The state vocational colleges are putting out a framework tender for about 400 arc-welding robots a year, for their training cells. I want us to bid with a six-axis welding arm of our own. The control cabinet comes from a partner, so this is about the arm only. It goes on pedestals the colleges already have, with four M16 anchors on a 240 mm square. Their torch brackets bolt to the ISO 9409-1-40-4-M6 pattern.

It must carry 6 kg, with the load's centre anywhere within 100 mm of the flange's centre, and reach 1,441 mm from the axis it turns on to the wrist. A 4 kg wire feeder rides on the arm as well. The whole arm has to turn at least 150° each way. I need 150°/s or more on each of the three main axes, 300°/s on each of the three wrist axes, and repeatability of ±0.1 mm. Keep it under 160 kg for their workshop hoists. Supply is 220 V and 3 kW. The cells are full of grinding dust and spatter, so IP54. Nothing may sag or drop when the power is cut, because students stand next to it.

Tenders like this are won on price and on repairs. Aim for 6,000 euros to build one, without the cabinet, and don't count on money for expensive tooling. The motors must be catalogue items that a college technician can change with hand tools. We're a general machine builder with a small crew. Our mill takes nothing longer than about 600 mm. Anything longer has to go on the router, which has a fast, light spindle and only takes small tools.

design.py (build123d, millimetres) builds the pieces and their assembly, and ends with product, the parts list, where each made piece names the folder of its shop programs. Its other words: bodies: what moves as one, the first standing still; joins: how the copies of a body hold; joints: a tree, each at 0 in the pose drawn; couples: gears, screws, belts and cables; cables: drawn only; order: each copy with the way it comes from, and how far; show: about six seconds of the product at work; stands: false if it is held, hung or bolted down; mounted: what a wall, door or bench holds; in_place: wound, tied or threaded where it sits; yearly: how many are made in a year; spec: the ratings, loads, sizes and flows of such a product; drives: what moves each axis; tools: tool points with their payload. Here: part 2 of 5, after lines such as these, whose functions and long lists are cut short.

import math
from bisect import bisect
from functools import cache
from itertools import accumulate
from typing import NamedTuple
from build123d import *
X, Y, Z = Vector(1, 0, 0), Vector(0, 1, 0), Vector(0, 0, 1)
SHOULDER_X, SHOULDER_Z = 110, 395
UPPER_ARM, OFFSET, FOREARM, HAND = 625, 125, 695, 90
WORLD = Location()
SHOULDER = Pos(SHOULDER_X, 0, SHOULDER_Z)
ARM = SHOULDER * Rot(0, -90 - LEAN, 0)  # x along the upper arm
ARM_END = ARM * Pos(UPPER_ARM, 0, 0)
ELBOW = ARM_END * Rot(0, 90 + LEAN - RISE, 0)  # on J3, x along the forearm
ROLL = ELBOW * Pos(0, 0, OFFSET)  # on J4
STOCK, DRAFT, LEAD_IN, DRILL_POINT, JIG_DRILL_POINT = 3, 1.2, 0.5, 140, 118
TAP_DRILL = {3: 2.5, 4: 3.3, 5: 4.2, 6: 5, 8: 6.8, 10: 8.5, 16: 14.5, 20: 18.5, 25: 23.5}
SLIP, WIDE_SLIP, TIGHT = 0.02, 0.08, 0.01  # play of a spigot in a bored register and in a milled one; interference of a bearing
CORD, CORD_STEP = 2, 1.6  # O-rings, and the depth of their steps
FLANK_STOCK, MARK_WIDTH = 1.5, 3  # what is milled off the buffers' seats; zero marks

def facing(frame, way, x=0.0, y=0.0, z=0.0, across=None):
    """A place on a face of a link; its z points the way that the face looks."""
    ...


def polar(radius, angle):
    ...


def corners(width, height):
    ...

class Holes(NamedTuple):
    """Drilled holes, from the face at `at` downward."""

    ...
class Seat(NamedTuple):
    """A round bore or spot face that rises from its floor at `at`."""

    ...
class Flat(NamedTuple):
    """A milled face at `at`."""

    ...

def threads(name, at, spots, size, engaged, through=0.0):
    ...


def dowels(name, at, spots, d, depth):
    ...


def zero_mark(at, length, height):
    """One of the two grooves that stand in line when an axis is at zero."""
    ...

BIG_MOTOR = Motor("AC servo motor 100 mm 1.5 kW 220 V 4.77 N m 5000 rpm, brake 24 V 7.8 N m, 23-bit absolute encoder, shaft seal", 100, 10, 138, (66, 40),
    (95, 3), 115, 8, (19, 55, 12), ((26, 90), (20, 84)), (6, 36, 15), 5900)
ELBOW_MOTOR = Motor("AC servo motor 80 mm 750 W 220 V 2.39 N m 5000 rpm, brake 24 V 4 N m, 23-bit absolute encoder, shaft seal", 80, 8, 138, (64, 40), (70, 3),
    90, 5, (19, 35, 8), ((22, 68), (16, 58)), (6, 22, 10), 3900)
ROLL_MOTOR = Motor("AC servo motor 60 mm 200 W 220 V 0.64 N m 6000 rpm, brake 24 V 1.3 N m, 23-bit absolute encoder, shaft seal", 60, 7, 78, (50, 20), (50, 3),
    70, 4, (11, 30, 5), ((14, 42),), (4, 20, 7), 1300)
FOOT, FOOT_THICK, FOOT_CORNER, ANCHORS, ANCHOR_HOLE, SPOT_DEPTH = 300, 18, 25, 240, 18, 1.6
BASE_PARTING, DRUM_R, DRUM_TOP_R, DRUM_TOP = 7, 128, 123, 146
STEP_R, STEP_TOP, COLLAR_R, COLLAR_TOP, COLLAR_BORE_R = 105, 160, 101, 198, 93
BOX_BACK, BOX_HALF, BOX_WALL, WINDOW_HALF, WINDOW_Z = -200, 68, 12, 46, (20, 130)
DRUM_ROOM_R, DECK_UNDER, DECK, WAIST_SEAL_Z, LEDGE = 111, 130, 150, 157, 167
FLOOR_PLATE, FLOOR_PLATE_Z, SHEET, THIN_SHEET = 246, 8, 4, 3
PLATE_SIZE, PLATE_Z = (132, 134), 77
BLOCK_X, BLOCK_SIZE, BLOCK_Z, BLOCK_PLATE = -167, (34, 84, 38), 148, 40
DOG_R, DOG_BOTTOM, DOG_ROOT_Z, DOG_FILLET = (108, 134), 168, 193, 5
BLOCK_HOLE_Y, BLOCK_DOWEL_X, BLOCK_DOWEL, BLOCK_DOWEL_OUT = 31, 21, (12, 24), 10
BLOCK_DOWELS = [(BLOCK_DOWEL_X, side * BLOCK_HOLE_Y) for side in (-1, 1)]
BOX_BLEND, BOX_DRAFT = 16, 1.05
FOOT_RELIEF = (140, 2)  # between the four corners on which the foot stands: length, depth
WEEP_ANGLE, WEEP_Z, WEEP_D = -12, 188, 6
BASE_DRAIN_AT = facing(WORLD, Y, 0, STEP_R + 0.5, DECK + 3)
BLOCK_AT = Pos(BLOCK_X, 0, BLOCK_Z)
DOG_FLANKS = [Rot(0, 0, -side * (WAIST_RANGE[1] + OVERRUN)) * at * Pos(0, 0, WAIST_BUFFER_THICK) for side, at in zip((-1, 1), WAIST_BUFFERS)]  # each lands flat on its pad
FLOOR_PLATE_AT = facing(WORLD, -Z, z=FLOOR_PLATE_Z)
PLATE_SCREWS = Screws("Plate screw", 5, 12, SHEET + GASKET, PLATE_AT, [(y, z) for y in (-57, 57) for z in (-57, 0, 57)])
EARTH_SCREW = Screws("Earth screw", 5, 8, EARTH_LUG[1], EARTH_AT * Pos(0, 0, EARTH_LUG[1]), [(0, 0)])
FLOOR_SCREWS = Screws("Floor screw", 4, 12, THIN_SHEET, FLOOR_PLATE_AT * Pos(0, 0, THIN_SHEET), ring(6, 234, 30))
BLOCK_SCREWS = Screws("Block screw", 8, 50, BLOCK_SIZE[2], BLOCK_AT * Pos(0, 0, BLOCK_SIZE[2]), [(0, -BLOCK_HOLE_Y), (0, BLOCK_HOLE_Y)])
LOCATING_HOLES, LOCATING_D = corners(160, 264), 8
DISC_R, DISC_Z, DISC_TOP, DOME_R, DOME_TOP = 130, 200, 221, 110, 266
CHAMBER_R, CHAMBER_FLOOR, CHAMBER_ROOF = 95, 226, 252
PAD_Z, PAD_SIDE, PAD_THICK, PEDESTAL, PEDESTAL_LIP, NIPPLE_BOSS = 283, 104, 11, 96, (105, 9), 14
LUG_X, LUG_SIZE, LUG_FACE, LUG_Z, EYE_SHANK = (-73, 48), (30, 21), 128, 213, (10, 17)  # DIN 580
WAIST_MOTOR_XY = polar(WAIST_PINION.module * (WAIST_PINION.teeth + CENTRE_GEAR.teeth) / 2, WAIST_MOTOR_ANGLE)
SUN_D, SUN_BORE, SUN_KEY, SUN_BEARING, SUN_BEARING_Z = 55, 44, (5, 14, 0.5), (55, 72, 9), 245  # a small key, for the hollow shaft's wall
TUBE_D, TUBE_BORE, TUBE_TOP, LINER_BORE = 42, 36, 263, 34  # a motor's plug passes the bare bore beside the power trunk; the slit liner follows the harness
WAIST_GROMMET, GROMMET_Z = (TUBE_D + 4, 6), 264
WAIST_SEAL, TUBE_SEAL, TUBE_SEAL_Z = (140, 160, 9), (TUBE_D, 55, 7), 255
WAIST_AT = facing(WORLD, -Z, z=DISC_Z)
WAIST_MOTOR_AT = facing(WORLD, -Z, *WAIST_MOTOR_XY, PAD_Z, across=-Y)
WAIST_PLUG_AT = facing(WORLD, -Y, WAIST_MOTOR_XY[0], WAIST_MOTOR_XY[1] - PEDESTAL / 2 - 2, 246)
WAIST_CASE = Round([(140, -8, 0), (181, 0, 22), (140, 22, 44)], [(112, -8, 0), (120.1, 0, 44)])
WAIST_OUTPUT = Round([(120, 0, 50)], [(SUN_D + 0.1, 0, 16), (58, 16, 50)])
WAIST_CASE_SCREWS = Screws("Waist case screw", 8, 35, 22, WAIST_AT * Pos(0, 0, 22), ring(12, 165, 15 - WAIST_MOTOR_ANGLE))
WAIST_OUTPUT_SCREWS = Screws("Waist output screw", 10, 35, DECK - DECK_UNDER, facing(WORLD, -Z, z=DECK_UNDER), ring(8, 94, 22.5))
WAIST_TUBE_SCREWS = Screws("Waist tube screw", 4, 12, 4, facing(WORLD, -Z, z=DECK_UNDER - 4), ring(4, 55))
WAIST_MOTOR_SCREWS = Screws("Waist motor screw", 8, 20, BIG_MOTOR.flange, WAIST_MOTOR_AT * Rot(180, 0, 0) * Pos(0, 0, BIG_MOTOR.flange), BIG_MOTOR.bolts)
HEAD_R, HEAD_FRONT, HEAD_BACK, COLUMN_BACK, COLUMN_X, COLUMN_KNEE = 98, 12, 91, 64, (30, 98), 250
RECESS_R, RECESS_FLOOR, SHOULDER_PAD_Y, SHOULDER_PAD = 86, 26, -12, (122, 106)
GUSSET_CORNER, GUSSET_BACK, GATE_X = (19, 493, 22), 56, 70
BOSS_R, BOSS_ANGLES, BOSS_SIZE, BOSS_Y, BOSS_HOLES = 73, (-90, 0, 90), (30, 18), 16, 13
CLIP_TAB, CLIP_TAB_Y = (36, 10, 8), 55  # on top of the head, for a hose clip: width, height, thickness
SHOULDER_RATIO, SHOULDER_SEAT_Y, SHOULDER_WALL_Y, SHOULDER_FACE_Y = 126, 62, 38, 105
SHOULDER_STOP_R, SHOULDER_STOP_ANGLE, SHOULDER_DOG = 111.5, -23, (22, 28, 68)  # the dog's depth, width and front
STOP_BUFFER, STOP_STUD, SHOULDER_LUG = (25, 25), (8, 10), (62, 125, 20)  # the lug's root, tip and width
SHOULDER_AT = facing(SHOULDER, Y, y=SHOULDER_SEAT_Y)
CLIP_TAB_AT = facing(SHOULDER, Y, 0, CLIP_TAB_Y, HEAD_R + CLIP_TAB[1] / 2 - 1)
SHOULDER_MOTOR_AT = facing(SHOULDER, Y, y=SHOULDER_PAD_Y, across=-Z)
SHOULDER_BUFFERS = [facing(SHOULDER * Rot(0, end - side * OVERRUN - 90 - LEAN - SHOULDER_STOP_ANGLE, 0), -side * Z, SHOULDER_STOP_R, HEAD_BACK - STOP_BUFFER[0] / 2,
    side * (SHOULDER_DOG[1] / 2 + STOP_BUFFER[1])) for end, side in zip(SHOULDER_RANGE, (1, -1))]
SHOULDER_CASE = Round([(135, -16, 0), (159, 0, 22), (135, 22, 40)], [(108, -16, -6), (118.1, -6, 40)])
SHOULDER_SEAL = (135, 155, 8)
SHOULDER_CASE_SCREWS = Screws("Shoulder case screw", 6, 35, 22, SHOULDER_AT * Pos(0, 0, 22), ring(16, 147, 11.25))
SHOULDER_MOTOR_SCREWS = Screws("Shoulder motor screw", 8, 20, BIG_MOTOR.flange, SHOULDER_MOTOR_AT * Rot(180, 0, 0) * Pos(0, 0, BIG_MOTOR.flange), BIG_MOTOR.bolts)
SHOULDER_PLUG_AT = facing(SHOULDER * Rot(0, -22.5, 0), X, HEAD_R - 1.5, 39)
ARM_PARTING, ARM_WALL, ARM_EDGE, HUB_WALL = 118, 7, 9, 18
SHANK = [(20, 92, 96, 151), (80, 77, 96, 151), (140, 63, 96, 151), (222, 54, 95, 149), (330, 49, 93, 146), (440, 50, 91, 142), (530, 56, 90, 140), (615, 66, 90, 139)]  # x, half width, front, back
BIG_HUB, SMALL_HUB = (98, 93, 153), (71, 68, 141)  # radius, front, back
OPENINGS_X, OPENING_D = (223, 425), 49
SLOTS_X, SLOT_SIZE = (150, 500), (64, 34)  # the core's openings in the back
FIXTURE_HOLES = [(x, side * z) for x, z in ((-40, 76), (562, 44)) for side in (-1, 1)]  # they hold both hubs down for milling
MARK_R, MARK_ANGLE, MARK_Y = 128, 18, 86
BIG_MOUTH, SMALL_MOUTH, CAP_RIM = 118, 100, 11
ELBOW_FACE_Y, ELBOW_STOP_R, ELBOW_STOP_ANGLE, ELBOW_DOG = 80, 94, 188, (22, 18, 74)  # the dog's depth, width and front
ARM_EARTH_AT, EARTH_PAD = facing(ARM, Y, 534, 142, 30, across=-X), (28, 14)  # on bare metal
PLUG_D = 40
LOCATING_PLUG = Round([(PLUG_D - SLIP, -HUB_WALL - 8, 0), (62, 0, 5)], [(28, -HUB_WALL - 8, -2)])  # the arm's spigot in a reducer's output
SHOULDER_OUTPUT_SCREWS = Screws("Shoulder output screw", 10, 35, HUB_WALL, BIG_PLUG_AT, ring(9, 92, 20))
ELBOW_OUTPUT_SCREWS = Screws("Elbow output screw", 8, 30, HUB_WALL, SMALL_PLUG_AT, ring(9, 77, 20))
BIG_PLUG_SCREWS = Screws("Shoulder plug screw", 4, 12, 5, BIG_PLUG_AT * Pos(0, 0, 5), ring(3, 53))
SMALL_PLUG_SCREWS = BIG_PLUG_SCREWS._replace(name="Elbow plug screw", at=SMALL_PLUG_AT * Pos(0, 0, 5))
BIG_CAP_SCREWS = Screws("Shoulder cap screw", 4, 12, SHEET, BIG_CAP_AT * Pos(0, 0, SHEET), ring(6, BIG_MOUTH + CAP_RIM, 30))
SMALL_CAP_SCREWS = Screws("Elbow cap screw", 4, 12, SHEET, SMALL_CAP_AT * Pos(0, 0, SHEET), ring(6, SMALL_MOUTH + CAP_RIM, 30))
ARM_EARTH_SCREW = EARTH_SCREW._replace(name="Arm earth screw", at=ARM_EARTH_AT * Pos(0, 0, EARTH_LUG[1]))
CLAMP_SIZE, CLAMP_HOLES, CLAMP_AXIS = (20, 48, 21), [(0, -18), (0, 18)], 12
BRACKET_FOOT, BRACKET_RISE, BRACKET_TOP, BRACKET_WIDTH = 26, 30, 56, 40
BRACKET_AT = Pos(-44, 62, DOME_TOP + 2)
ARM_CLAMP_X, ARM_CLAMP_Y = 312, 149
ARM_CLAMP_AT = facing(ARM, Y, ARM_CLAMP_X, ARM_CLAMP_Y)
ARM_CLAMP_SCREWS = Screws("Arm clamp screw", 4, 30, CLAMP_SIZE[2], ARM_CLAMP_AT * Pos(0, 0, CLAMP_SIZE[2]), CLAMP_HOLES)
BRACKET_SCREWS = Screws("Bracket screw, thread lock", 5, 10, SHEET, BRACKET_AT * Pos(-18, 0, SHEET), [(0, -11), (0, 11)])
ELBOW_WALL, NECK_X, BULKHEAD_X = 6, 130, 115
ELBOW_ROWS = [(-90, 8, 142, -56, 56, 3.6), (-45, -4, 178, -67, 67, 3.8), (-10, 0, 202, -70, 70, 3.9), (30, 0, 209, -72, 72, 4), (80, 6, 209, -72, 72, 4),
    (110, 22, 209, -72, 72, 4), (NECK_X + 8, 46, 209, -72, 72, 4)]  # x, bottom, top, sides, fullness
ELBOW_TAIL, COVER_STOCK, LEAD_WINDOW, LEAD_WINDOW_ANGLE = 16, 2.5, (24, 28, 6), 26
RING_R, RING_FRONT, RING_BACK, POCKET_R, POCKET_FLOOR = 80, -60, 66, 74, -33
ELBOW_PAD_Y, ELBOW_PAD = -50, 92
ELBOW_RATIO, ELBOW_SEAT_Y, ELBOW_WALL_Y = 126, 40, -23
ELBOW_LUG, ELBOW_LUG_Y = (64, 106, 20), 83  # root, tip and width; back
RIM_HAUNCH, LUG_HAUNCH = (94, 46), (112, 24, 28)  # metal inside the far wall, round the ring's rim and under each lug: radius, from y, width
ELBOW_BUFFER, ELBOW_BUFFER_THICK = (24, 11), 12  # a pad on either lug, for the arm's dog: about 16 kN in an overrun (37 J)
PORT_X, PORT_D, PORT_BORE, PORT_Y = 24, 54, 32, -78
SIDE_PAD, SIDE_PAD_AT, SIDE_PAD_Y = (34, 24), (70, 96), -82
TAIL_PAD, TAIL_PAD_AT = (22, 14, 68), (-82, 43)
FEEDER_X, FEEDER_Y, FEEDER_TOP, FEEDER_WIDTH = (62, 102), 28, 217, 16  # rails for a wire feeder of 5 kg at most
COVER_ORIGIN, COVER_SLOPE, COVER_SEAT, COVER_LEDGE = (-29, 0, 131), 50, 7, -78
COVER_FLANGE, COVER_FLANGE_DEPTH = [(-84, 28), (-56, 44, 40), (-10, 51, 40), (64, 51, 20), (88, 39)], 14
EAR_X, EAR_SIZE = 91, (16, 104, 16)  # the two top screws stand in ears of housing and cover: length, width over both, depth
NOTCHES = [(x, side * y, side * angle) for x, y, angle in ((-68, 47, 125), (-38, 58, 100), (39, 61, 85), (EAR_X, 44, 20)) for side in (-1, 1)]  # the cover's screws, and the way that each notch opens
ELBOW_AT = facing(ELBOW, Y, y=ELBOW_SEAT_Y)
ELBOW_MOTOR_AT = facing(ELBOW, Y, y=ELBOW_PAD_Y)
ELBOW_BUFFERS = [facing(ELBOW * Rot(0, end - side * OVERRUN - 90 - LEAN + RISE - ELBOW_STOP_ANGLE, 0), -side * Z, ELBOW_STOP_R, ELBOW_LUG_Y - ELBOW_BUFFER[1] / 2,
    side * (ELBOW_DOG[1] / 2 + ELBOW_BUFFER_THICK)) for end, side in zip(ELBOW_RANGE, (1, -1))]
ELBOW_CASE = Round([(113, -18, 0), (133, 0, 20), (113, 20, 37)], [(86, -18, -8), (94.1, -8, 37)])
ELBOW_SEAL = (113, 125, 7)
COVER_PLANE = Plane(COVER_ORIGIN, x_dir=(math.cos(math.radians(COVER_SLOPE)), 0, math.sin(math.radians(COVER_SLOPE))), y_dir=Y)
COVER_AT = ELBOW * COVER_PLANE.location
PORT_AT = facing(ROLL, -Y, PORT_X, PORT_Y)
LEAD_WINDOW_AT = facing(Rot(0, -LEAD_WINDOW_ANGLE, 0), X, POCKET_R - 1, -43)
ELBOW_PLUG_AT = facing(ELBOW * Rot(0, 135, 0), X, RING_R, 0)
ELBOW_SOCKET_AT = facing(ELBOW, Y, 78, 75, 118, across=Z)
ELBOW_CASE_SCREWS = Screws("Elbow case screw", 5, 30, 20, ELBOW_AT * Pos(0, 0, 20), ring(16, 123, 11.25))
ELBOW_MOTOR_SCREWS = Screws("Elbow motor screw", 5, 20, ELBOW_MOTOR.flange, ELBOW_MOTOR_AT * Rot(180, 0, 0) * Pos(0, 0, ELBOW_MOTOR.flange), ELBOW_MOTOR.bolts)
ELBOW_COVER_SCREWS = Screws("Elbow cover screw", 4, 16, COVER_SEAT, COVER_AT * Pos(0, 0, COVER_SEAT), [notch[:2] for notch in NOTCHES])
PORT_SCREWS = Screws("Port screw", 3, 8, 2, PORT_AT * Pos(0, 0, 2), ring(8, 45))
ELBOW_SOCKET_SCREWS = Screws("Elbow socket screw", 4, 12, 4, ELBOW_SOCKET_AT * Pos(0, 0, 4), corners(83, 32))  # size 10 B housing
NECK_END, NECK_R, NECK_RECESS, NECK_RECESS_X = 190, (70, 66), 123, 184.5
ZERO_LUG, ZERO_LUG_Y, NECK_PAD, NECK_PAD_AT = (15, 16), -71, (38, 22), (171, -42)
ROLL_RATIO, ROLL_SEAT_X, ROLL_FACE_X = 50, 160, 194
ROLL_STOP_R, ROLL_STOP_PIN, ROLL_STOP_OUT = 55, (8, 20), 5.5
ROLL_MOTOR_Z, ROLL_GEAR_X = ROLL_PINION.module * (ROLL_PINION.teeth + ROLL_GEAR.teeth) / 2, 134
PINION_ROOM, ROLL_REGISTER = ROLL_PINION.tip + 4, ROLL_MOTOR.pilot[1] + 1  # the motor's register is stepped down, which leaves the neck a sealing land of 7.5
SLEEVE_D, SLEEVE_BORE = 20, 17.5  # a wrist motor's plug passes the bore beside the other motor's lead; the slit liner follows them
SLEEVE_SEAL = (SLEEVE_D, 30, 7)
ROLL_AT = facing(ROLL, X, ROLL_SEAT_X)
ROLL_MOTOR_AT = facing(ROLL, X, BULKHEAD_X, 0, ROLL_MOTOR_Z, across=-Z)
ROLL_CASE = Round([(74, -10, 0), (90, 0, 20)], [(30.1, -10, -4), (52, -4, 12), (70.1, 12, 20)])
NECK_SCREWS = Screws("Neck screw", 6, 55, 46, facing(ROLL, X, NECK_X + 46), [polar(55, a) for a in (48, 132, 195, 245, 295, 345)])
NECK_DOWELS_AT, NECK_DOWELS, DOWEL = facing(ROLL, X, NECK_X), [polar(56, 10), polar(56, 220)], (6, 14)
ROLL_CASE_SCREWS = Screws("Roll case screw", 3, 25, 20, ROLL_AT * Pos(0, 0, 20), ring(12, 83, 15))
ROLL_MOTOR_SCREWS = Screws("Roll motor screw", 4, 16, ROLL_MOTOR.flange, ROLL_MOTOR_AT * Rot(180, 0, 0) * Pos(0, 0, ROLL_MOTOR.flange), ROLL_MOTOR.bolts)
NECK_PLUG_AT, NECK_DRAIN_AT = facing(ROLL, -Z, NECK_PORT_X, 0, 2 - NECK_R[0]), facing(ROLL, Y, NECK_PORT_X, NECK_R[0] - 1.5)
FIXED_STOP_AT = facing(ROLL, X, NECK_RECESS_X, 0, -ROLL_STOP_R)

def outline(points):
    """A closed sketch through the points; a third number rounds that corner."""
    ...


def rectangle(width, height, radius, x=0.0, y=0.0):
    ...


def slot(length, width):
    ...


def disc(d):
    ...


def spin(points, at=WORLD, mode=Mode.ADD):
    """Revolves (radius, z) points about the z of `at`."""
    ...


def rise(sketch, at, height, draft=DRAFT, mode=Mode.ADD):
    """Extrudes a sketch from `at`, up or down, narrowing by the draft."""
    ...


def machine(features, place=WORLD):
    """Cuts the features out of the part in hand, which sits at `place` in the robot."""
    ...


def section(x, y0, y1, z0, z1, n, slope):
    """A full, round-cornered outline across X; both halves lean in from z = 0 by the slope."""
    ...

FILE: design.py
def even(rows, count):
    """Rows at even steps, on curves that pass through the given ones and never overshoot them."""
    steps = [math.hypot(b[0] - a[0], max(abs(v - u) for u, v in zip(a[1:], b[1:]))) for a, b in zip(rows, rows[1:])]
    rates = [[(v - u) / h for u, v in zip(a, b)] for a, b, h in zip(rows, rows[1:], steps)]
    slopes = [rates[0], *([2 * p * q / (p + q) if p * q > 0 else 0 for p, q in zip(a, b)] for a, b in zip(rates, rates[1:])), rates[-1]]
    out = []
    for i in range(count):
        s, k = i * sum(steps) / (count - 1), 0
        while k < len(steps) - 1 and s > steps[k]:
            s, k = s - steps[k], k + 1
        t, h = s / steps[k], steps[k]
        out.append([(1 + 2 * t) * (1 - t) ** 2 * a + t * (1 - t) ** 2 * h * p + t * t * (3 - 2 * t) * b + t * t * (t - 1) * h * q
            for a, b, p, q in zip(rows[k], rows[k + 1], slopes[k], slopes[k + 1])])
    return out


def motor_seat(motor, at):
    """The register of a motor, and the step for its O-ring."""
    face = at * Rot(180, 0, 0)
    return [
        Seat("motor register", face * Pos(0, 0, -motor.pilot[1] - 0.1), motor.pilot[0] + SLIP, motor.pilot[1] + 0.1, True),
        Seat("O-ring step", face * Pos(0, 0, -motor.pilot[1] - CORD_STEP), motor_ring(motor) + 2 * CORD, CORD_STEP),
    ]


def motor_ring(motor):
    return motor.pilot[0] - 17


def case_register(case, at):
    """The register of a cycloidal reducer, with room for an O-ring under the end of its case."""
    d, end, _ = case.outer[0]
    return Seat("reducer register", at * Pos(0, 0, end - CORD_STEP), d + WIDE_SLIP, CORD_STEP - end, True)


def plug_hole(at, size, depth):
    return Holes("grease port", at * Pos(0, 0, 2), [(0, 0)], TAP_DRILL[size], depth + 2, size, size + 5, point=JIG_DRILL_POINT)


def upright(buffer_at, way, height):
    """A place on a buffer's seat, moved along `way` by a height: its x runs outward, and its z is `way`; and the side on which the buffer lies."""
    seat = Plane(buffer_at)
    at = Plane(seat.origin + way * height, x_dir=seat.x_dir, z_dir=way)
    return at.location, round(at.y_dir.dot(seat.z_dir))


def buffer_seat(buffer_at, way, size, length, width=14):
    """Trims the flank behind a buffer."""
    at, side = upright(buffer_at, way, -size / 2)
    return Flat("buffer seat", at * Pos(0, side * width / 2), length, width, size + 2, 6)


def stop_lug(buffer_at, lug, radius, start, end):
    """A lug behind a buffer, from one y to another, with stock on its flank."""
    at, side = upright(buffer_at, Y, start - buffer_at.position.Y)
    root, tip, width = lug
    stock = FLANK_STOCK + (end - start) * math.tan(math.radians(DRAFT))
    rise(rectangle(tip - root, width + stock, 3, (root + tip) / 2 - radius, side * (stock - width) / 2), at, end - start)


# ================================================================ base


@cache
def base_room():
    """The hollow of the drum and of the connector box."""
    with BuildPart() as room:
        roof = DECK_UNDER - STOCK
        spin([(0, -30), (DRUM_ROOM_R - 2, -30), (DRUM_ROOM_R + 0.5, BASE_PARTING), (DRUM_ROOM_R - 2, roof + 5, 14), (66, roof + 5, 4), (60, roof), (17, roof),
            (17, DECK + STOCK), (16, DECK + 20), (0, DECK + 20)])
        extrude(facing(WORLD, X, BOX_BACK + BOX_WALL, 0, PLATE_Z - 1.5) * rectangle(2 * (BOX_HALF - BOX_WALL) - 8, 113, 8), 110)
        extrude(facing(WORLD, X, BOX_BACK - 10, 0, sum(WINDOW_Z) / 2) * rectangle(2 * WINDOW_HALF, WINDOW_Z[1] - WINDOW_Z[0], 8), 30)
        for x, y in BLOCK_SCREWS.spots + BLOCK_DOWELS:
            rise(disc(26), Pos(BLOCK_X + x, y, DRUM_TOP - 10), -12, 10, Mode.SUBTRACT)
    return room.part


def box_blend(side):
    """The fillet between a side of the connector box and the drum."""
    sections = []
    for z in (FOOT_THICK - 2, DRUM_TOP - 8):
        drum = DRUM_R + (DRUM_TOP_R - DRUM_R) * (z - FOOT_THICK) / (DRUM_TOP - FOOT_THICK)
        y = BOX_HALF + 1 - (z - BASE_PARTING) * math.tan(math.radians(BOX_DRAFT)) + BOX_BLEND
        centre = Vector(-math.sqrt((drum + BOX_BLEND) ** 2 - y * y), side * y)
        to_box, to_drum = Y * -side * (BOX_BLEND + 2), centre.normalized() * -(BOX_BLEND + 2)
        with BuildSketch(Plane.XY.offset(z)) as corner:
            add(outline([tuple(centre + step)[:2] for step in (Vector(), to_box, (to_box + to_drum) * 0.7, to_drum)]))
            with Locations(centre):
                Circle(BOX_BLEND + 0.1, mode=Mode.SUBTRACT)
        sections.append(corner.sketch)
    with BuildPart() as blend:
        loft(sections, ruled=True)
    return blend.part


@cache
def base_skin():
    with BuildPart() as skin:
        # foot
        parting = Pos(0, 0, BASE_PARTING)
        rise(rectangle(FOOT, FOOT, FOOT_CORNER), parting, FOOT_THICK - BASE_PARTING, 3)
        fillet(skin.faces().sort_by(Axis.Z)[-1].edges(), 3)
        rise(rectangle(FOOT, FOOT, FOOT_CORNER), parting, -BASE_PARTING - STOCK, 3)
        # drum, step and collar, with the well of the waist reducer
        seal = WAIST_SEAL[1] / 2 - STOCK
        spin([(0, 10), (DRUM_R + 8, 10), (DRUM_R + 8, FOOT_THICK), (DRUM_R, FOOT_THICK, 6), (DRUM_TOP_R, DRUM_TOP, 7), (STEP_R + 1, DRUM_TOP, 3),
            (STEP_R, STEP_TOP, 2), (COLLAR_R + 0.5, STEP_TOP + 1, 2), (COLLAR_R - 0.5, COLLAR_TOP + STOCK),
              (COLLAR_BORE_R + 0.8, COLLAR_TOP + STOCK), (COLLAR_BORE_R, LEDGE, 3), (seal, LEDGE), (seal - 1, WAIST_SEAL_Z + STOCK), (57, WAIST_SEAL_Z),
              (56, DECK + STOCK), (0, DECK + STOCK)])
        # connector box, with the pad of the stop block
        with BuildPart(mode=Mode.PRIVATE) as box:
            back = BOX_BACK - 5.5
            rise(rectangle(-95 - back, 2 * BOX_HALF + 2, 9, (back - 95) / 2), parting, DRUM_TOP - 1 - BASE_PARTING, BOX_DRAFT)
            fillet(box.faces().sort_by(Axis.Z)[-1].edges(), 4)
        add(box.part)
        add([box_blend(side) for side in (-1, 1)])
        rise(rectangle(78, BLOCK_SIZE[1] + 8, 6, BLOCK_X + 17), Pos(0, 0, DRUM_TOP - 3), BLOCK_Z + STOCK - DRUM_TOP + 3, 8)
    return skin.part


@cache
def base_casting():
    with BuildPart() as casting:
        add(base_skin())
        add(base_room(), mode=Mode.SUBTRACT)
    return casting.part


BASE_UNDER = [
    Flat("underside", facing(WORLD, -Z), FOOT + 30, FOOT + 30),
    Seat("floor plate recess", FLOOR_PLATE_AT, FLOOR_PLATE + 1, FLOOR_PLATE_Z),
    *(Flat("relief between the corners", facing(Rot(0, 0, angle), -Z, 0, FOOT / 2 - 25, FOOT_RELIEF[1]), FOOT_RELIEF[0], 74, FOOT_RELIEF[1]) for angle in range(0, 360, 90)),
    Seat("deck underside", WAIST_OUTPUT_SCREWS.at, 132, 6),
    Seat("O-ring step", facing(WORLD, -Z, z=DECK_UNDER + CORD_STEP), TUBE_D + 2.7 * CORD, CORD_STEP),
    FLOOR_SCREWS.tapped(),
    WAIST_TUBE_SCREWS.tapped(),
    EARTH_SCREW.tapped(),
    Holes("locating holes", facing(WORLD, -Z), LOCATING_HOLES, LOCATING_D, FOOT_THICK, through=True),
    Holes("anchor holes", facing(WORLD, -Z), corners(ANCHORS, ANCHORS), ANCHOR_HOLE, FOOT_THICK, through=True),
]
BASE_TOP = [
    Seat("collar rim", Pos(0, 0, COLLAR_TOP), 2 * COLLAR_R + 14, 6),
    Seat("seal seat", Pos(0, 0, WAIST_SEAL_Z), WAIST_SEAL[1], LEDGE - WAIST_SEAL_Z, True),
    Seat("case relief", Pos(0, 0, DECK + 4), 144, 6),
    Seat("reducer register", Pos(0, 0, DECK), WAIST_OUTPUT.outer[0][0] + WIDE_SLIP, 4, True),
    Seat("tube bore", Pos(0, 0, DECK_UNDER - 1), TUBE_D, DECK - DECK_UNDER + 1, True),
    Flat("stop block pad", BLOCK_AT * Pos(15.5, 0, 0), 85, BLOCK_SIZE[1] + 24),
    Seat("anchor spot faces", Pos(0, 0, FOOT_THICK - SPOT_DEPTH), 34, 4, spots=corners(ANCHORS, ANCHORS)),
    WAIST_OUTPUT_SCREWS.clear()._replace(at=Pos(0, 0, DECK)),
    BLOCK_SCREWS.tapped(),
    dowels("block dowels", BLOCK_AT, BLOCK_DOWELS, BLOCK_DOWEL[0] - SLIP, BLOCK_DOWEL[1] - BLOCK_DOWEL_OUT + 1.5),
]
BASE_BACK = [Flat("plate face", facing(WORLD, -X, BOX_BACK, 0, PLATE_Z), 170, 170), PLATE_SCREWS.tapped()]
BASE_PORTS = [
    plug_hole(BASE_DRAIN_AT, 6, 42),
    Holes("weep hole", facing(Rot(0, 0, WEEP_ANGLE), X, COLLAR_R, 0, WEEP_Z), [(0, 0)], WEEP_D, COLLAR_R - COLLAR_BORE_R, through=True),
    Holes("locating holes, upper mouths", Pos(0, 0, FOOT_THICK), LOCATING_HOLES, LOCATING_D, 2, through=True, mouth=LOCATING_D + 1),
]


def make_base():
    with BuildPart() as base:
        add(base_casting())
        machine(BASE_UNDER + BASE_TOP + BASE_BACK + BASE_PORTS)
    return base.part


# ================================================================ turret


@cache
def turret_chamber():
    """The gear chamber, open to the reducer below, to the cable tube above and to the motor."""
    with BuildPart() as room:
        spin([(0, 160), (62, 165), (66, 190), (66, CHAMBER_FLOOR, 4), (CHAMBER_R, CHAMBER_FLOOR, 6), (CHAMBER_R - 2, CHAMBER_ROOF, 6), (52, CHAMBER_ROOF, 3),
            (46, SUN_BEARING_Z + 0.5), (33, SUN_BEARING_Z + 0.5), (32, 251), (19, 252), (19, TUBE_TOP + 20), (0, TUBE_TOP + 22)])
        spin([(0, 217), (11, 217), (13, CHAMBER_FLOOR - 1.5), (25, CHAMBER_FLOOR - 1.5), (26, 256), (34, 264), (34, PAD_Z + 18), (0, PAD_Z + 21)], Pos(*WAIST_MOTOR_XY))
    return room.part


def column_outline(inset=0.0, foot=DISC_TOP - 12):
    """The head and the column under it, seen from the front."""
    r = HEAD_R - inset
    left, right = (COLUMN_X[0] + inset - SHOULDER_X, COLUMN_KNEE - SHOULDER_Z), (COLUMN_X[1] - 1.4 * inset - SHOULDER_X, COLUMN_KNEE - SHOULDER_Z)
    if foot > COLUMN_KNEE:
        left, right = (left[0] - 2, foot - SHOULDER_Z), (right[0] + foot - COLUMN_KNEE, foot - SHOULDER_Z)
    touch = [polar(r, math.degrees(math.atan2(p[1], p[0]) + side * math.acos(r / math.hypot(*p)))) for p, side in ((left, -1), (right, 1))]
    below = [(left[0], foot - SHOULDER_Z), (right[0], foot - SHOULDER_Z)] if foot < COLUMN_KNEE else []
    with BuildSketch() as sketch:
        with BuildLine():
            Polyline(touch[0], left, *below, right, touch[1])
            ThreePointArc(touch[1], (0, r), touch[0])
        make_face()
        for point, radius in ((left, 20 if below else 6), (right, 20 if below else 6), *((p, 8) for p in below)):
            fillet(sketch.vertices().sort_by_distance((*point, 0))[0], radius)
    return sketch.sketch


@cache
def turret_head():
    """Column, head and gusset."""
    with BuildPart() as head:
        front, back = facing(SHOULDER, -Y, y=HEAD_FRONT), facing(SHOULDER, Y)
        rise(column_outline(), front, HEAD_FRONT - COLUMN_BACK)
        fillet(head.faces().sort_by(Axis.Y)[0].edges(), 4)
        spin([(0, 30), (HEAD_R - 0.9, 30), (HEAD_R - 2.2, HEAD_BACK + STOCK), (0, HEAD_BACK + STOCK)], back)
        # gusset with its hollow, the two lugs that carry the buffers, and the tab for a hose clip
        x, z, r = GUSSET_CORNER[0] - SHOULDER_X, GUSSET_CORNER[1] - SHOULDER_Z, GUSSET_CORNER[2]
        rise(outline([(1 - HEAD_R, -6), (x, z + 0.5, r), (-4, z + 0.5), (-4, -6)]), front * Pos(0, 0, -1), HEAD_FRONT - GUSSET_BACK)
        rise(outline([(12 - HEAD_R, 48, 2), (x + 9, z - 9, r - 9), (-42, z - 9, 2)]), front, -6, 10, Mode.SUBTRACT)
        for at in SHOULDER_BUFFERS:
            stop_lug(at, SHOULDER_LUG, SHOULDER_STOP_R, 28, HEAD_BACK)
        rise(rectangle(CLIP_TAB[0], 2 * CLIP_TAB[1], 5), facing(SHOULDER, Y, 0, CLIP_TAB_Y, HEAD_R), CLIP_TAB[2], 3)
        # the recess, with the motor pad and three clamp bosses
        rise(column_outline(HEAD_R - RECESS_R, DOME_TOP), front * Pos(0, 0, 1), HEAD_FRONT - RECESS_FLOOR - 1, 4, Mode.SUBTRACT)
        floor = facing(SHOULDER, -Y, y=RECESS_FLOOR + 1)
        height = RECESS_FLOOR + 1 - SHOULDER_PAD_Y + STOCK
        rise(rectangle(SHOULDER_PAD[0], SHOULDER_PAD[0], 16), floor, height, math.degrees(math.atan((SHOULDER_PAD[0] - SHOULDER_PAD[1]) / 2 / height)))
        for angle in BOSS_ANGLES:
            rise(slot(*BOSS_SIZE), floor * Rot(0, 0, angle) * Pos(BOSS_R, 0) * Rot(0, 0, 90), RECESS_FLOOR + 1 - BOSS_Y, 6)
        # well of the shoulder reducer, and the way of the motor's shaft
        spin([(0, -30), (32, -30), (34, SHOULDER_WALL_Y), (63, SHOULDER_WALL_Y, 4), (64.5, SHOULDER_SEAT_Y + STOCK), (77.5, SHOULDER_SEAT_Y + STOCK),
            (78.5, HEAD_BACK + 9), (0, HEAD_BACK + 9)], back, Mode.SUBTRACT)
    return head.part


def dog_half(flank_at):
    """One side of the waist's stop dog: a slanted flank that runs by a fillet into a wider root."""
    flank, top = Plane(flank_at), DISC_Z + 10
    way, root = Y * math.copysign(1, flank.origin.Y), -DOG_FILLET - 1
    across = Plane((flank.origin.X, flank.origin.Y, 0), x_dir=flank.z_dir, y_dir=Z)
    with BuildPart() as half:
        rise(rectangle(DOG_R[1] - DOG_R[0], top - DOG_BOTTOM, 3), facing(WORLD, way, sum(DOG_R) / 2, 0, (top + DOG_BOTTOM) / 2), 30)
        extrude(across * outline([(0, DOG_BOTTOM - 1), (0, DOG_ROOT_Z, DOG_FILLET), (root, DOG_ROOT_Z + 0.5), (root, top + 1), (30, top + 1), (30, DOG_BOTTOM - 1)]),
            30, both=True, mode=Mode.INTERSECT)
    return half.part


@cache
def turret_skin():
    with BuildPart() as skin:
        # disc and gear housing; the spigot under the disc is for the jaws, and is milled away
        spin([(0, DISC_Z - 18), (64, DISC_Z - 12), (80, DISC_Z - 10), (81, DISC_Z - 4), (109, DISC_Z - 1.6), (DISC_R, DISC_Z + 1.5, 3),
            (DISC_R, DISC_TOP - 1, 3), (DOME_R + 4, DISC_TOP + 1, 4), (DOME_R - 3, DOME_TOP - 6, 9), (0, DOME_TOP + 5)])
        # pedestal of the waist motor, with a lip at its foot and a boss for the grease nipple; and its pad
        rise(disc(PEDESTAL + 4), Pos(*WAIST_MOTOR_XY, DISC_TOP - 8), PAD_Z - DISC_TOP + 2, 2)
        lip, lip_top = PEDESTAL_LIP[0] / 2, DISC_TOP + PEDESTAL_LIP[1]
        spin([(0, DISC_TOP - 9), (lip, DISC_TOP - 9), (lip, lip_top - 4, 5), (lip - 6, lip_top + 2), (0, lip_top + 2)], Pos(*WAIST_MOTOR_XY))
        rise(disc(NIPPLE_BOSS + 6), WAIST_PLUG_AT * Pos(0, 0, -4.5), 6, 25)
        pad = facing(WORLD, -Y, WAIST_MOTOR_XY[0], WAIST_MOTOR_XY[1] + PAD_SIDE / 2, PAD_Z - PAD_THICK / 2 + 1)
        rise(rectangle(PAD_SIDE + 3, PAD_THICK + 7, 2.5), pad, PAD_SIDE, 1.05)
        rise(rectangle(PAD_SIDE - 1, 20, 3), pad * Pos(0, -13, 1), 40)
        # lugs for transport eyes, the stop dog, and the rib under the harness bracket
        for way in (Y, -Y):
            for x in LUG_X:
                rise(rectangle(LUG_SIZE[0] + 2, LUG_SIZE[1] + 2, 3), facing(WORLD, way, x, way.Y * 66, LUG_Z), LUG_FACE + FLANK_STOCK - 66)
        add([dog_half(at) for at in DOG_FLANKS])
        foot = BRACKET_AT.position
        rise(rectangle(BRACKET_FOOT + 6, 24, 4), facing(WORLD, Y, foot.X - BRACKET_FOOT / 2 - 1, 0, foot.Z - 8), foot.Y + BRACKET_WIDTH / 2 + 1)
        add(turret_head())
    return skin.part


@cache
def turret_casting():
    with BuildPart() as casting:
        add(turret_skin())
        add(turret_chamber(), mode=Mode.SUBTRACT)
    return casting.part


def transport_eyes(way):
    at, spots = facing(WORLD, way, 0, way.Y * LUG_FACE, LUG_Z), [(x, 0) for x in LUG_X]
    return [Seat("eye faces", at, 38, 3, spots=spots), threads("transport eyes", at, spots, *EYE_SHANK)]


TURRET_UNDER = [
    Seat("reducer face", WAIST_AT, 2 * DOG_R[0] - 3, 14),
    case_register(WAIST_CASE, WAIST_AT),
    Seat("bearing seat", facing(WORLD, -Z, z=SUN_BEARING_Z + SUN_BEARING[2]), SUN_BEARING[1] - TIGHT, SUN_BEARING[2] - 0.5, True),
    Seat("bearing relief", facing(WORLD, -Z, z=TUBE_SEAL_Z), 66, 2),
    Seat("seal seat", facing(WORLD, -Z, z=TUBE_SEAL_Z + TUBE_SEAL[2]), TUBE_SEAL[1], TUBE_SEAL[2], True),
    Seat("tube clearance", facing(WORLD, -Z, z=TUBE_TOP + 9), WAIST_GROMMET[0], 11),
    zero_mark(facing(WORLD, -Z, -DISC_R, 0, DISC_Z + 6), 14, 7),
    WAIST_CASE_SCREWS.tapped(),
]
TURRET_TOP = [
    Flat("waist motor pad", Pos(*WAIST_MOTOR_XY, PAD_Z), PAD_SIDE + 10, PAD_SIDE + 7),
    *motor_seat(BIG_MOTOR, WAIST_MOTOR_AT),
    Flat("bracket pad", BRACKET_AT * Pos(-BRACKET_FOOT / 2 - 1, 0, 0), BRACKET_FOOT + 14, BRACKET_WIDTH + 14),
    Flat("gusset, where the ingate stood", Pos(GATE_X, GUSSET_BACK / 2, GUSSET_CORNER[1]), 56, GUSSET_BACK),
    WAIST_MOTOR_SCREWS.tapped(deeper=5),
    BRACKET_SCREWS.tapped(),
]
TURRET_FRONT = [
    Flat("shoulder motor pad", facing(SHOULDER, -Y, y=SHOULDER_PAD_Y), SHOULDER_PAD[1] + 12, SHOULDER_PAD[1] + 12),
    *motor_seat(BIG_MOTOR, SHOULDER_MOTOR_AT),
    SHOULDER_MOTOR_SCREWS.tapped(),
    threads("clamp bosses", facing(SHOULDER, -Y, y=BOSS_Y),
        [polar(math.hypot(BOSS_R, BOSS_HOLES / 2), a + s * math.degrees(math.atan(BOSS_HOLES / 2 / BOSS_R))) for a in BOSS_ANGLES for s in (-1, 1)], 5, 8),
    *transport_eyes(-Y),
]
TURRET_BACK = [
    Seat("head rim", facing(SHOULDER, Y, y=HEAD_BACK), 2 * HEAD_R + 4, 6),
    Seat("reducer face", SHOULDER_AT, 162, HEAD_BACK - SHOULDER_SEAT_Y + 1),
    case_register(SHOULDER_CASE, SHOULDER_AT),
    *(buffer_seat(at, Y, STOP_BUFFER[0] + 1, 40) for at in SHOULDER_BUFFERS),
    zero_mark(facing(SHOULDER, Y, 0, HEAD_BACK - 5, HEAD_R - 2, across=Z), 10, 6),
    SHOULDER_CASE_SCREWS.tapped(),
    threads("hose clip holes", CLIP_TAB_AT * Pos(0, 0, CLIP_TAB[2]), [(-BOSS_HOLES / 2, 0), (BOSS_HOLES / 2, 0)], 4, 0, CLIP_TAB[2]),
    *transport_eyes(Y),
]
TURRET_PORTS = [
    plug_hole(WAIST_PLUG_AT, 8, 29),
    plug_hole(SHOULDER_PLUG_AT, 8, 42),
    *(threads("stop buffer", at, [(0, 0)], *STOP_STUD)._replace(point=JIG_DRILL_POINT) for at in SHOULDER_BUFFERS),
]


def make_turret():
    with BuildPart() as turret:
        add(turret_casting())
        machine(TURRET_UNDER + TURRET_TOP + TURRET_FRONT + TURRET_BACK + TURRET_PORTS)
    return turret.part


# ================================================================ upper arm

HUBS = ((0, BIG_HUB, BIG_MOUTH, SHOULDER_SEAL, SHOULDER_FACE_Y), (UPPER_ARM, SMALL_HUB, SMALL_MOUTH, ELBOW_SEAL, ELBOW_FACE_Y))


def shank(wall=0.0, span=(0, UPPER_ARM)):
    """The waisted beam between the hubs, or with a wall its hollow."""
    sections = []
    for x, half, front, back in even(SHANK, 15):
        lean, edge = math.tan(math.radians(2)), max(ARM_EDGE - wall, 4)
        side = [(half - wall - lean * (ARM_PARTING - front), front + wall, edge), (half - wall, ARM_PARTING),
            (half - wall - lean * (back - ARM_PARTING), back - wall, edge)]
        if span[0] <= x <= span[1]:
            sections.append(Plane((x, 0, 0), x_dir=-Z, z_dir=X) * outline([*side, *((-p[0], *p[1:]) for p in side[::-1])]))
    with BuildPart() as beam:
        loft(sections)
    return beam.part


@cache
def arm_skin():
    with BuildPart() as skin:
        add(shank())
        for x, (r, front, back), mouth, seal, face in HUBS:
            hub = facing(Pos(x, 0, 0), Y)
            spin([(0, front), (r - 0.03 * (ARM_PARTING - front), front, 3), (r, ARM_PARTING), (r - 1, back, 6), (0, back)], hub)
            spin([(0, front - 1), (seal[0] / 2, front - 1), (seal[0] / 2 - 1, face - STOCK), (0, face - STOCK)], hub, Mode.SUBTRACT)
        # pad of the elbow's zero mark, the two stop dogs, and the pads of the harness clamp and the earth lug
        arc = [polar(MARK_R, 180 + a) for a in (-MARK_ANGLE, 0, MARK_ANGLE)]
        with BuildSketch(Plane(facing(Pos(UPPER_ARM, 0, 0), -Y, y=94))):
            with BuildLine():
                ThreePointArc(*arc)
                Polyline(arc[0], (-50, arc[0][1]), (-50, arc[2][1]), arc[2])
            make_face()
        extrude(amount=94 - MARK_Y, taper=12)
        for x, radius, angle, (depth, width, front), root in ((0, SHOULDER_STOP_R, SHOULDER_STOP_ANGLE, SHOULDER_DOG, 100), (UPPER_ARM, ELBOW_STOP_R, ELBOW_STOP_ANGLE, ELBOW_DOG, 92)):
            rise(rectangle(depth + 1, width + 0.5, 3), facing(Pos(x, 0, 0) * Rot(0, -angle, 0), -Y, radius, root), root - front)
        rise(rectangle(CLAMP_SIZE[0] + 6, CLAMP_SIZE[1] + 6, 6), facing(WORLD, Y, ARM_CLAMP_X, ARM_CLAMP_Y - 6), 6 + FLANK_STOCK, 10)
        rise(rectangle(*EARTH_PAD, 6), ARM.inverse() * ARM_EARTH_AT * Pos(-7, 0, -6), 6 + FLANK_STOCK, 10)
    return skin.part


def arm_prints(reach=42):
    """The openings of the beam, which carry its core: (sketch, place, height)."""
    return [(disc(OPENING_D + 0.6), facing(WORLD, -Y, x, 110), reach) for x in OPENINGS_X] + [(slot(*SLOT_SIZE), facing(WORLD, Y, x, 126), reach) for x in SLOTS_X]


@cache
def arm_rooms():
    """The hollows of the beam and of the two hubs."""
    with BuildPart() as rooms:
        add(shank(ARM_WALL, (100, 545)))
        for opening in arm_prints():
            rise(*opening)
        for x, (r, front, back), mouth, seal, face in HUBS:
            floor, bore = face + HUB_WALL + STOCK, PLUG_D / 2 - 4
            spin([(0, face - 16), (bore - 0.5, face - 16), (bore, floor), (r - 11, floor, 5), (r - 11, back - 12, 4), (mouth / 2, back - 12),
                (mouth / 2, back + 1), (mouth / 2 - 2, back + 24), (0, back + 24)], facing(Pos(x, 0, 0), Y))
    return rooms.part


@cache
def arm_casting():
    with BuildPart() as casting:
        add(arm_skin())
        add(arm_rooms(), mode=Mode.SUBTRACT)
    return casting.part


def hub_front(x, hub, mouth, seal, face):
    at = ARM * Pos(x, 0, 0)
    return [
        Seat("seal seat", facing(at, -Y, y=hub[1] + seal[2]), seal[1], seal[2], True),
        Seat("reducer face", facing(at, -Y, y=face), seal[0] + 5, face - hub[1] - seal[2] + 1),
        Seat("plug bore", facing(at, -Y, y=face + HUB_WALL - 1), LOCATING_PLUG.outer[0][0] + WIDE_SLIP, HUB_WALL - 1, True),
    ]


def hub_back(x, hub, mouth, seal, face):
    at = ARM * Pos(x, 0, 0)
    return [
        Seat("cap recess", facing(at, Y, y=hub[2] - SHEET), mouth + 2 * CAP_RIM + 1, SHEET + 1),
        Seat("screw face", facing(at, Y, y=face + HUB_WALL), mouth - 2, 5),
        Seat("O-ring step", facing(at, Y, y=face + HUB_WALL - CORD_STEP), PLUG_D + 2.7 * CORD, CORD_STEP),
    ]


ARM_FRONT = [
    *hub_front(*HUBS[0]),
    *hub_front(*HUBS[1]),
    zero_mark(facing(ARM, -Y, 112, SHANK[1][2] + 1), 22, 2),
    zero_mark(facing(ARM_END, -Y, -110, MARK_Y + 1), 32, 2),
]
ARM_BACK = [
    *hub_back(*HUBS[0]),
    *hub_back(*HUBS[1]),
    Flat("clamp pad", ARM_CLAMP_AT, CLAMP_SIZE[0] + 12, CLAMP_SIZE[1] + 12, 3, 8),
    Flat("earth face", ARM_EARTH_AT * Pos(-7, 0), EARTH_PAD[0] + 2, EARTH_PAD[1] + 2, 3, 6),
]

ARM_HOLES = [
    ARM_CLAMP_SCREWS.tapped(10),
    SHOULDER_OUTPUT_SCREWS.clear(),
    ELBOW_OUTPUT_SCREWS.clear(),
    *(screws.tapped()._replace(point=JIG_DRILL_POINT) for screws in (ARM_EARTH_SCREW, BIG_PLUG_SCREWS, SMALL_PLUG_SCREWS)),
    *(screws.tapped(12 - SHEET) for screws in (BIG_CAP_SCREWS, SMALL_CAP_SCREWS)),
]
ARM_FIXTURE = [Holes("fixture holes", facing(ARM, Y, y=hub[2]), FIXTURE_HOLES[k : k + 2], 6.6, depth, through=True, mouth=mouth)
    for k, hub, depth, mouth in ((0, BIG_HUB, 60, 7.5), (2, SMALL_HUB, 51, 10.5))]


def make_upper_arm():
    with BuildPart() as arm:
        add(arm_casting())
        machine(ARM_FIXTURE + ARM_BACK + ARM_FRONT + ARM_HOLES, ARM)
    return arm.part


# ================================================================ elbow housing and its cover


@cache
def elbow_body(wall=0.0):
    """The pillow that holds the roll motor, or with a wall its hollow."""
    rows = ELBOW_ROWS
    if wall:
        pairs = [(rows[max(k - 1, 0)], rows[min(k + 1, len(rows) - 1)]) for k in range(len(rows))]
        rows = [(r[0], *(r[i] + wall * math.hypot(1, (b[i] - a[i]) / (b[0] - a[0])) * (1 if i % 2 else -1) for i in range(1, 5)), r[5]) for r, (a, b) in zip(rows, pairs)]
    x, low, high, near, far, n = rows[0]
    mid, depth = (low + high) / 2, ELBOW_TAIL - wall / 2
    tail = [(x + wall + depth * (1 - math.sqrt(1 - f * f)), mid + (low - mid) * f, mid + (high - mid) * f, near * f, far * f, n)
        for f in (0.12, 0.2, 0.3, 0.4, 0.5, 0.6, 0.7, 0.8, 0.87, 0.93, 0.97)]
    return Solid.make_loft([Plane.XZ * section(*row, math.tan(math.radians(2))) for row in even(tail + rows[1:], 22)])


def cover_bosses(height):
    """Keeps metal round the cover's screws, out of the hollow in hand."""
    for spot in ELBOW_COVER_SCREWS.spots:
        rise(disc(17), COVER_PLANE.location * Pos(*spot, math.copysign(8, -height)), height + math.copysign(8, height), 1.5, Mode.SUBTRACT)


@cache
def elbow_skin():
    with BuildPart() as skin:
        add(elbow_body())
        split(bisect_by=COVER_PLANE.offset(COVER_STOCK), keep=Keep.BOTTOM)
        extrude(Pos(0, 0, -20) * outline([(NECK_X + 4.5, 0), (NECK_X + 2, 80), (NECK_X + 20, 80), (NECK_X + 20, -80), (NECK_X + 2, -80)]), 250, mode=Mode.SUBTRACT)
        # ring about the elbow axis
        axis = facing(WORLD, Y)
        spin([(0, RING_FRONT), (RING_R - 0.5, RING_FRONT, 2), (RING_R + 1, 0), (RING_R - 0.5, RING_BACK + STOCK), (0, RING_BACK + STOCK)], axis)
        # bosses: service port, side pad, socket pad, tail pad, cover ears, wire feeder rails, stop lugs
        rise(disc(PORT_D + 1), facing(WORLD, -Y, PORT_X, -56, OFFSET), -56 - PORT_Y + 2)
        rise(rectangle(SIDE_PAD[0] + 1, SIDE_PAD[1] + 1, 3), facing(WORLD, -Y, SIDE_PAD_AT[0], -60, SIDE_PAD_AT[1]), -60 - SIDE_PAD_Y)
        rise(rectangle(99, 50, 6), ELBOW.inverse() * ELBOW_SOCKET_AT * Pos(0, 0, -14), 16, 4)
        for way in (Y, -Y):
            rise(rectangle(*TAIL_PAD[:2], 3), facing(WORLD, way, TAIL_PAD_AT[0], 0, TAIL_PAD_AT[1]), TAIL_PAD[2] / 2)
            rise(rectangle(EAR_SIZE[0] + 2, EAR_SIZE[2] + STOCK, 1.5), facing(COVER_PLANE.location, way, EAR_X, 0, (STOCK - EAR_SIZE[2]) / 2), EAR_SIZE[1] / 2)
            for x in FEEDER_X:
                rise(rectangle(FEEDER_WIDTH + 2, 30, 3), facing(WORLD, way, x, 0, FEEDER_TOP - 14), FEEDER_Y + 9)
        for at in ELBOW_BUFFERS:
            stop_lug(ELBOW.inverse() * at, ELBOW_LUG, ELBOW_STOP_R, 0, ELBOW_LUG_Y)
        # motor pocket, with the pad, its four ribs and a clamp boss
        spin([(0, -90), (POCKET_R + 1, -90), (POCKET_R - 1, POCKET_FLOOR, 3), (0, POCKET_FLOOR)], axis, Mode.SUBTRACT)
        floor = facing(WORLD, -Y, y=POCKET_FLOOR + 1)
        rise(rectangle(ELBOW_PAD + 2, ELBOW_PAD + 2, 7), floor, POCKET_FLOOR + 1 - ELBOW_PAD_Y + STOCK, 3)
        for angle in range(45, 360, 90):
            rise(rectangle(18, 7, 1.5, POCKET_R - 6), floor * Rot(0, 0, angle), POCKET_FLOOR - RING_FRONT - 3, 2)
        rise(slot(26, 15), floor * Pos(0, -60), 6, 6)
    return skin.part


@cache
def elbow_room():
    """The hollow round the roll motor, with the harness window."""
    with BuildPart() as room:
        add(elbow_body(ELBOW_WALL))
        split(bisect_by=COVER_PLANE.offset(COVER_STOCK + 4), keep=Keep.BOTTOM)
        extrude(facing(WORLD, -Y, y=80) * outline([(BULKHEAD_X - 2, 230), (150, 230), (150, -20), (-100, -20), (-100, 48), (0, 48), (60, 26),
            (BULKHEAD_X - 2, 26)]), 160, mode=Mode.SUBTRACT)
        # the ring, and the haunches that tie the far wall and the stop lugs to it
        spin([(0, -80), (RING_R + 1.5, -80), (RING_R + 1.5, RIM_HAUNCH[1], 10), (RIM_HAUNCH[0], RING_BACK + 1), (RIM_HAUNCH[0], 80), (0, 80)], facing(WORLD, Y), Mode.SUBTRACT)
        for at in ELBOW_BUFFERS:
            seat, (reach, start, width) = Plane(ELBOW.inverse() * at * Pos(-ELBOW_STOP_R, 0, -ELBOW_LUG[2] / 2)), LUG_HAUNCH
            haunch = outline([(ELBOW_LUG[0], start), (RING_R - 6, start), (reach, RING_BACK - 6, 10), (reach, 80), (ELBOW_LUG[0], 80)])
            extrude(Plane((seat.origin.X, 0, seat.origin.Z), x_dir=seat.x_dir, y_dir=Y) * haunch, width / 2, both=True, mode=Mode.SUBTRACT)
        for side in (-1, 1):
            edge = [(x, side * y, *radius) for x, y, *radius in COVER_FLANGE]
            flange = outline([*edge, (edge[-1][0], side * 80), (edge[0][0], side * 80)])
            extrude(COVER_PLANE.offset(-COVER_FLANGE_DEPTH) * flange, COVER_FLANGE_DEPTH + 9, mode=Mode.SUBTRACT)
        cover_bosses(-19)
        # the side pad is cored out to the wall's thickness
        hollow = rectangle(*(size + 1 - 2 * ELBOW_WALL for size in SIDE_PAD), 3)
        rise(hollow, facing(WORLD, -Y, SIDE_PAD_AT[0], -60, SIDE_PAD_AT[1]), -60 - SIDE_PAD_Y - ELBOW_WALL, 2)
        rise(rectangle(30, 130, 3, COVER_LEDGE - 15), COVER_PLANE.location * Pos(0, 0, 8), -42, 1.5, Mode.SUBTRACT)
        extrude(LEAD_WINDOW_AT * Pos(0, 0, -3) * rectangle(*LEAD_WINDOW), 22)
    return room.part


@cache
def elbow_well():
    """The grease room behind the elbow reducer, and the way of the motor's shaft."""
    with BuildPart() as well:
        spin([(0, -72), (22, -72), (23, ELBOW_WALL_Y), (68, ELBOW_WALL_Y, 8), (68, 15, 6), (53.5, 17), (53.5, ELBOW_SEAT_Y + STOCK), (65, ELBOW_SEAT_Y + STOCK),
            (65, RING_BACK + 4), (64, RING_BACK + 30), (0, RING_BACK + 30)], facing(WORLD, Y))
    return well.part


@cache
def elbow_casting():
    with BuildPart() as casting:
        add(elbow_skin())
        add([elbow_room(), elbow_well()], mode=Mode.SUBTRACT)
    return casting.part


ELBOW_FRONT = [
    Flat("neck face", facing(ROLL, X, NECK_X), 190, 200),
    Seat("pinion bore", facing(ROLL, X, BULKHEAD_X - 3, 0, ROLL_MOTOR_Z), PINION_ROOM, NECK_X - BULKHEAD_X + 3),
    Seat("seal seat", facing(ROLL, X, NECK_X - SLEEVE_SEAL[2]), SLEEVE_SEAL[1], SLEEVE_SEAL[2], True),
    Holes("sleeve clearance", facing(ROLL, X, NECK_X - SLEEVE_SEAL[2]), [(0, 0)], SLEEVE_D + 3, NECK_X - SLEEVE_SEAL[2] - BULKHEAD_X + 2, through=True),
    ROLL_MOTOR_SCREWS.tapped(NECK_X - BULKHEAD_X + 2.5)._replace(at=facing(ROLL, X, NECK_X, 0, ROLL_MOTOR_Z)),
    NECK_SCREWS.tapped(),
    dowels("neck dowels", NECK_DOWELS_AT, NECK_DOWELS, DOWEL[0] - SLIP, DOWEL[1] / 2 + 1.5),
]
ELBOW_INSIDE = [
    Flat("roll motor face", ROLL_MOTOR_AT * Rot(180, 0, 0), ROLL_MOTOR.side + 5, ROLL_MOTOR.side + 5, 100),
    Seat("O-ring step", ROLL_MOTOR_AT * Rot(180, 0, 0) * Pos(0, 0, -CORD_STEP), ROLL_MOTOR.pilot[0] + 2.7 * CORD, CORD_STEP),
    Seat("roll motor register", ROLL_MOTOR_AT * Rot(180, 0, 0) * Pos(0, 0, -ROLL_REGISTER), ROLL_MOTOR.pilot[0] + SLIP, ROLL_REGISTER - CORD_STEP, True, lead=0),
]
ELBOW_NEAR = [
    Seat("elbow motor pad", facing(ELBOW, -Y, y=ELBOW_PAD_Y), 130, 12),
    *motor_seat(ELBOW_MOTOR, ELBOW_MOTOR_AT),
    Seat("port face", PORT_AT, PORT_D + 8, 5),
    Seat("O-ring step", PORT_AT * Pos(0, 0, -CORD_STEP), PORT_BORE + 2.7 * CORD, CORD_STEP),
    Seat("port", PORT_AT * Pos(0, 0, -15), PORT_BORE, 15),
    ELBOW_MOTOR_SCREWS.tapped(),
    PORT_SCREWS.tapped(),
    threads("clamp boss", facing(ELBOW, -Y, 0, POCKET_FLOOR - 5, -60), [(-6, 0), (6, 0)], 4, 6),
]
ELBOW_FAR = [
    Seat("ring rim", facing(ELBOW, Y, y=RING_BACK), 2 * RING_R + 2, 20),
    Seat("reducer face", ELBOW_AT, 136, RING_BACK - ELBOW_SEAT_Y + 1),
    case_register(ELBOW_CASE, ELBOW_AT),
    Flat("socket pad", ELBOW_SOCKET_AT, 109, 58),
    Flat("socket window", ELBOW_SOCKET_AT * Pos(0, 0, -16), 66, 36, 16, 6),
    *(buffer_seat(at, Y, ELBOW_BUFFER[1], 38) for at in ELBOW_BUFFERS),
    zero_mark(facing(ELBOW, Y, 0, RING_BACK - 5, -RING_R, across=Z), 10, 6),
    ELBOW_CASE_SCREWS.tapped(),
    ELBOW_SOCKET_SCREWS.tapped(deeper=7),
]
ELBOW_SLOPE = [Flat("cover face", COVER_AT, 250, 190), ELBOW_COVER_SCREWS.tapped()]
ELBOW_PORTS = [
    threads("wire feeder holes", ELBOW * Pos(0, 0, FEEDER_TOP + 0.4), [(x, side * FEEDER_Y) for x in FEEDER_X for side in (-1, 1)], 6, 6)._replace(mouth=7),
    plug_hole(ELBOW_PLUG_AT, 8, 16)._replace(mouth=11),
]


def make_elbow_housing():
    with BuildPart() as housing:
        add(elbow_casting())
        machine(ELBOW_FRONT + ELBOW_INSIDE + ELBOW_NEAR + ELBOW_FAR + ELBOW_SLOPE + ELBOW_PORTS, ELBOW)
    return housing.part


@cache
def elbow_cover_shapes():
    """The outside of the cover and its hollow, the joint face at z = 0."""
    with BuildPart() as skin:
        add(elbow_body())
        rise(rectangle(*EAR_SIZE[:2], 4, EAR_X), COVER_PLANE.location * Pos(0, 0, -COVER_STOCK - 1), COVER_SEAT + COVER_STOCK + STOCK, 2)
        split(bisect_by=COVER_PLANE.offset(-COVER_STOCK))
    with BuildPart() as room:
        add(elbow_body(ELBOW_WALL - 1))
        split(bisect_by=COVER_PLANE.offset(-COVER_STOCK - 3))
        cover_bosses(45)
    return [COVER_PLANE.location.inverse() * shape.part for shape in (skin, room)]


@cache
def elbow_cover_casting():
    with BuildPart() as casting:
        add(elbow_cover_shapes()[0])
        add(elbow_cover_shapes()[1], mode=Mode.SUBTRACT)
    return casting.part


ELBOW_COVER_UNDER = [Flat("joint face", COVER_AT * Rot(180, 0, 0), 250, 190)]
ELBOW_COVER_TOP = [*(Flat("screw notch", ELBOW_COVER_SCREWS.at * Pos(x, y) * Rot(0, 0, angle) * Pos(9, 0), 28, 10, 30) for x, y, angle in NOTCHES),
    ELBOW_COVER_SCREWS.clear()]


def make_elbow_cover():
    with BuildPart() as cover:
        add(elbow_cover_casting())
        machine(ELBOW_COVER_UNDER + ELBOW_COVER_TOP, COVER_AT)
    return cover.part


# ================================================================ neck


def zero_lug(x):
    rise(rectangle(ZERO_LUG[0] + 3, ZERO_LUG[1], 3), facing(WORLD, -Y, x, -58), -58 - ZERO_LUG_Y, 3)


def roll_mark(x):
    return zero_mark(facing(ROLL, -Y, x, ZERO_LUG_Y + 2), ZERO_LUG[0] + 2, 3)


@cache
def neck_skin():
    with BuildPart() as skin:
        slope = (NECK_R[0] - NECK_R[1]) / (NECK_END - NECK_X)
        spin([(0, NECK_X - 9), (NECK_R[0] + slope * 2, NECK_X - 2), (NECK_R[1] - slope * 2, NECK_END + 2), (0, NECK_END + 9)], facing(WORLD, X))
        zero_lug(NECK_END - ZERO_LUG[0] / 2 + 1)
        rise(rectangle(*NECK_PAD, 3), facing(WORLD, -Y, NECK_PAD_AT[0], -36, NECK_PAD_AT[1]), 27, 2)
    return skin.part


@cache
def neck_room():
    with BuildPart() as room:
        spin([(0, NECK_X - 34), (34, NECK_X - 30), (34, ROLL_SEAT_X + STOCK), (43, ROLL_SEAT_X + STOCK), (43, NECK_RECESS_X + STOCK),
            (58, NECK_RECESS_X + STOCK), (58, NECK_END + 26), (0, NECK_END + 33)], facing(WORLD, X))
    return room.part


@cache
def neck_casting():
    with BuildPart() as casting:
        add(neck_skin())
        add(neck_room(), mode=Mode.SUBTRACT)
    return casting.part


NECK_BACK = [
    Flat("back face", facing(ROLL, -X, NECK_X), 170, 170),
    Seat("pinion pocket", facing(ROLL, -X, NECK_X + 17.5, 0, ROLL_MOTOR_Z), PINION_ROOM, 17.5),
    dowels("neck dowels", facing(ROLL, -X, NECK_X), [(y, -z) for y, z in NECK_DOWELS], DOWEL[0] + SLIP, DOWEL[1] / 2 + 1.5),
]
NECK_FRONT = [
    Flat("front face", facing(ROLL, X, NECK_END), 170, 170),
    Seat("stop track", facing(ROLL, X, NECK_RECESS_X), NECK_RECESS, NECK_END - NECK_RECESS_X + 1),
    Seat("reducer face", ROLL_AT, 92, NECK_RECESS_X - ROLL_SEAT_X + 1),
    Seat("reducer register", facing(ROLL, X, NECK_X - 1), ROLL_CASE.outer[0][0] + SLIP, ROLL_SEAT_X - NECK_X + 1, True),
    NECK_SCREWS.clear(9),
    ROLL_CASE_SCREWS.tapped(),
    dowels("stop pin", FIXED_STOP_AT, [(0, 0)], ROLL_STOP_PIN[0] - SLIP, ROLL_STOP_PIN[1] - ROLL_STOP_OUT + 1),
]
NECK_SIDE = [roll_mark(NECK_END - ZERO_LUG[0] / 2 + 2)]
NECK_PORTS = [plug_hole(NECK_PLUG_AT, 8, 33), plug_hole(NECK_DRAIN_AT, 6, 33)]


def make_neck():
    with BuildPart() as neck:
        add(neck_casting())
        machine(NECK_BACK + NECK_FRONT + NECK_SIDE + NECK_PORTS, ROLL)
    return neck.part
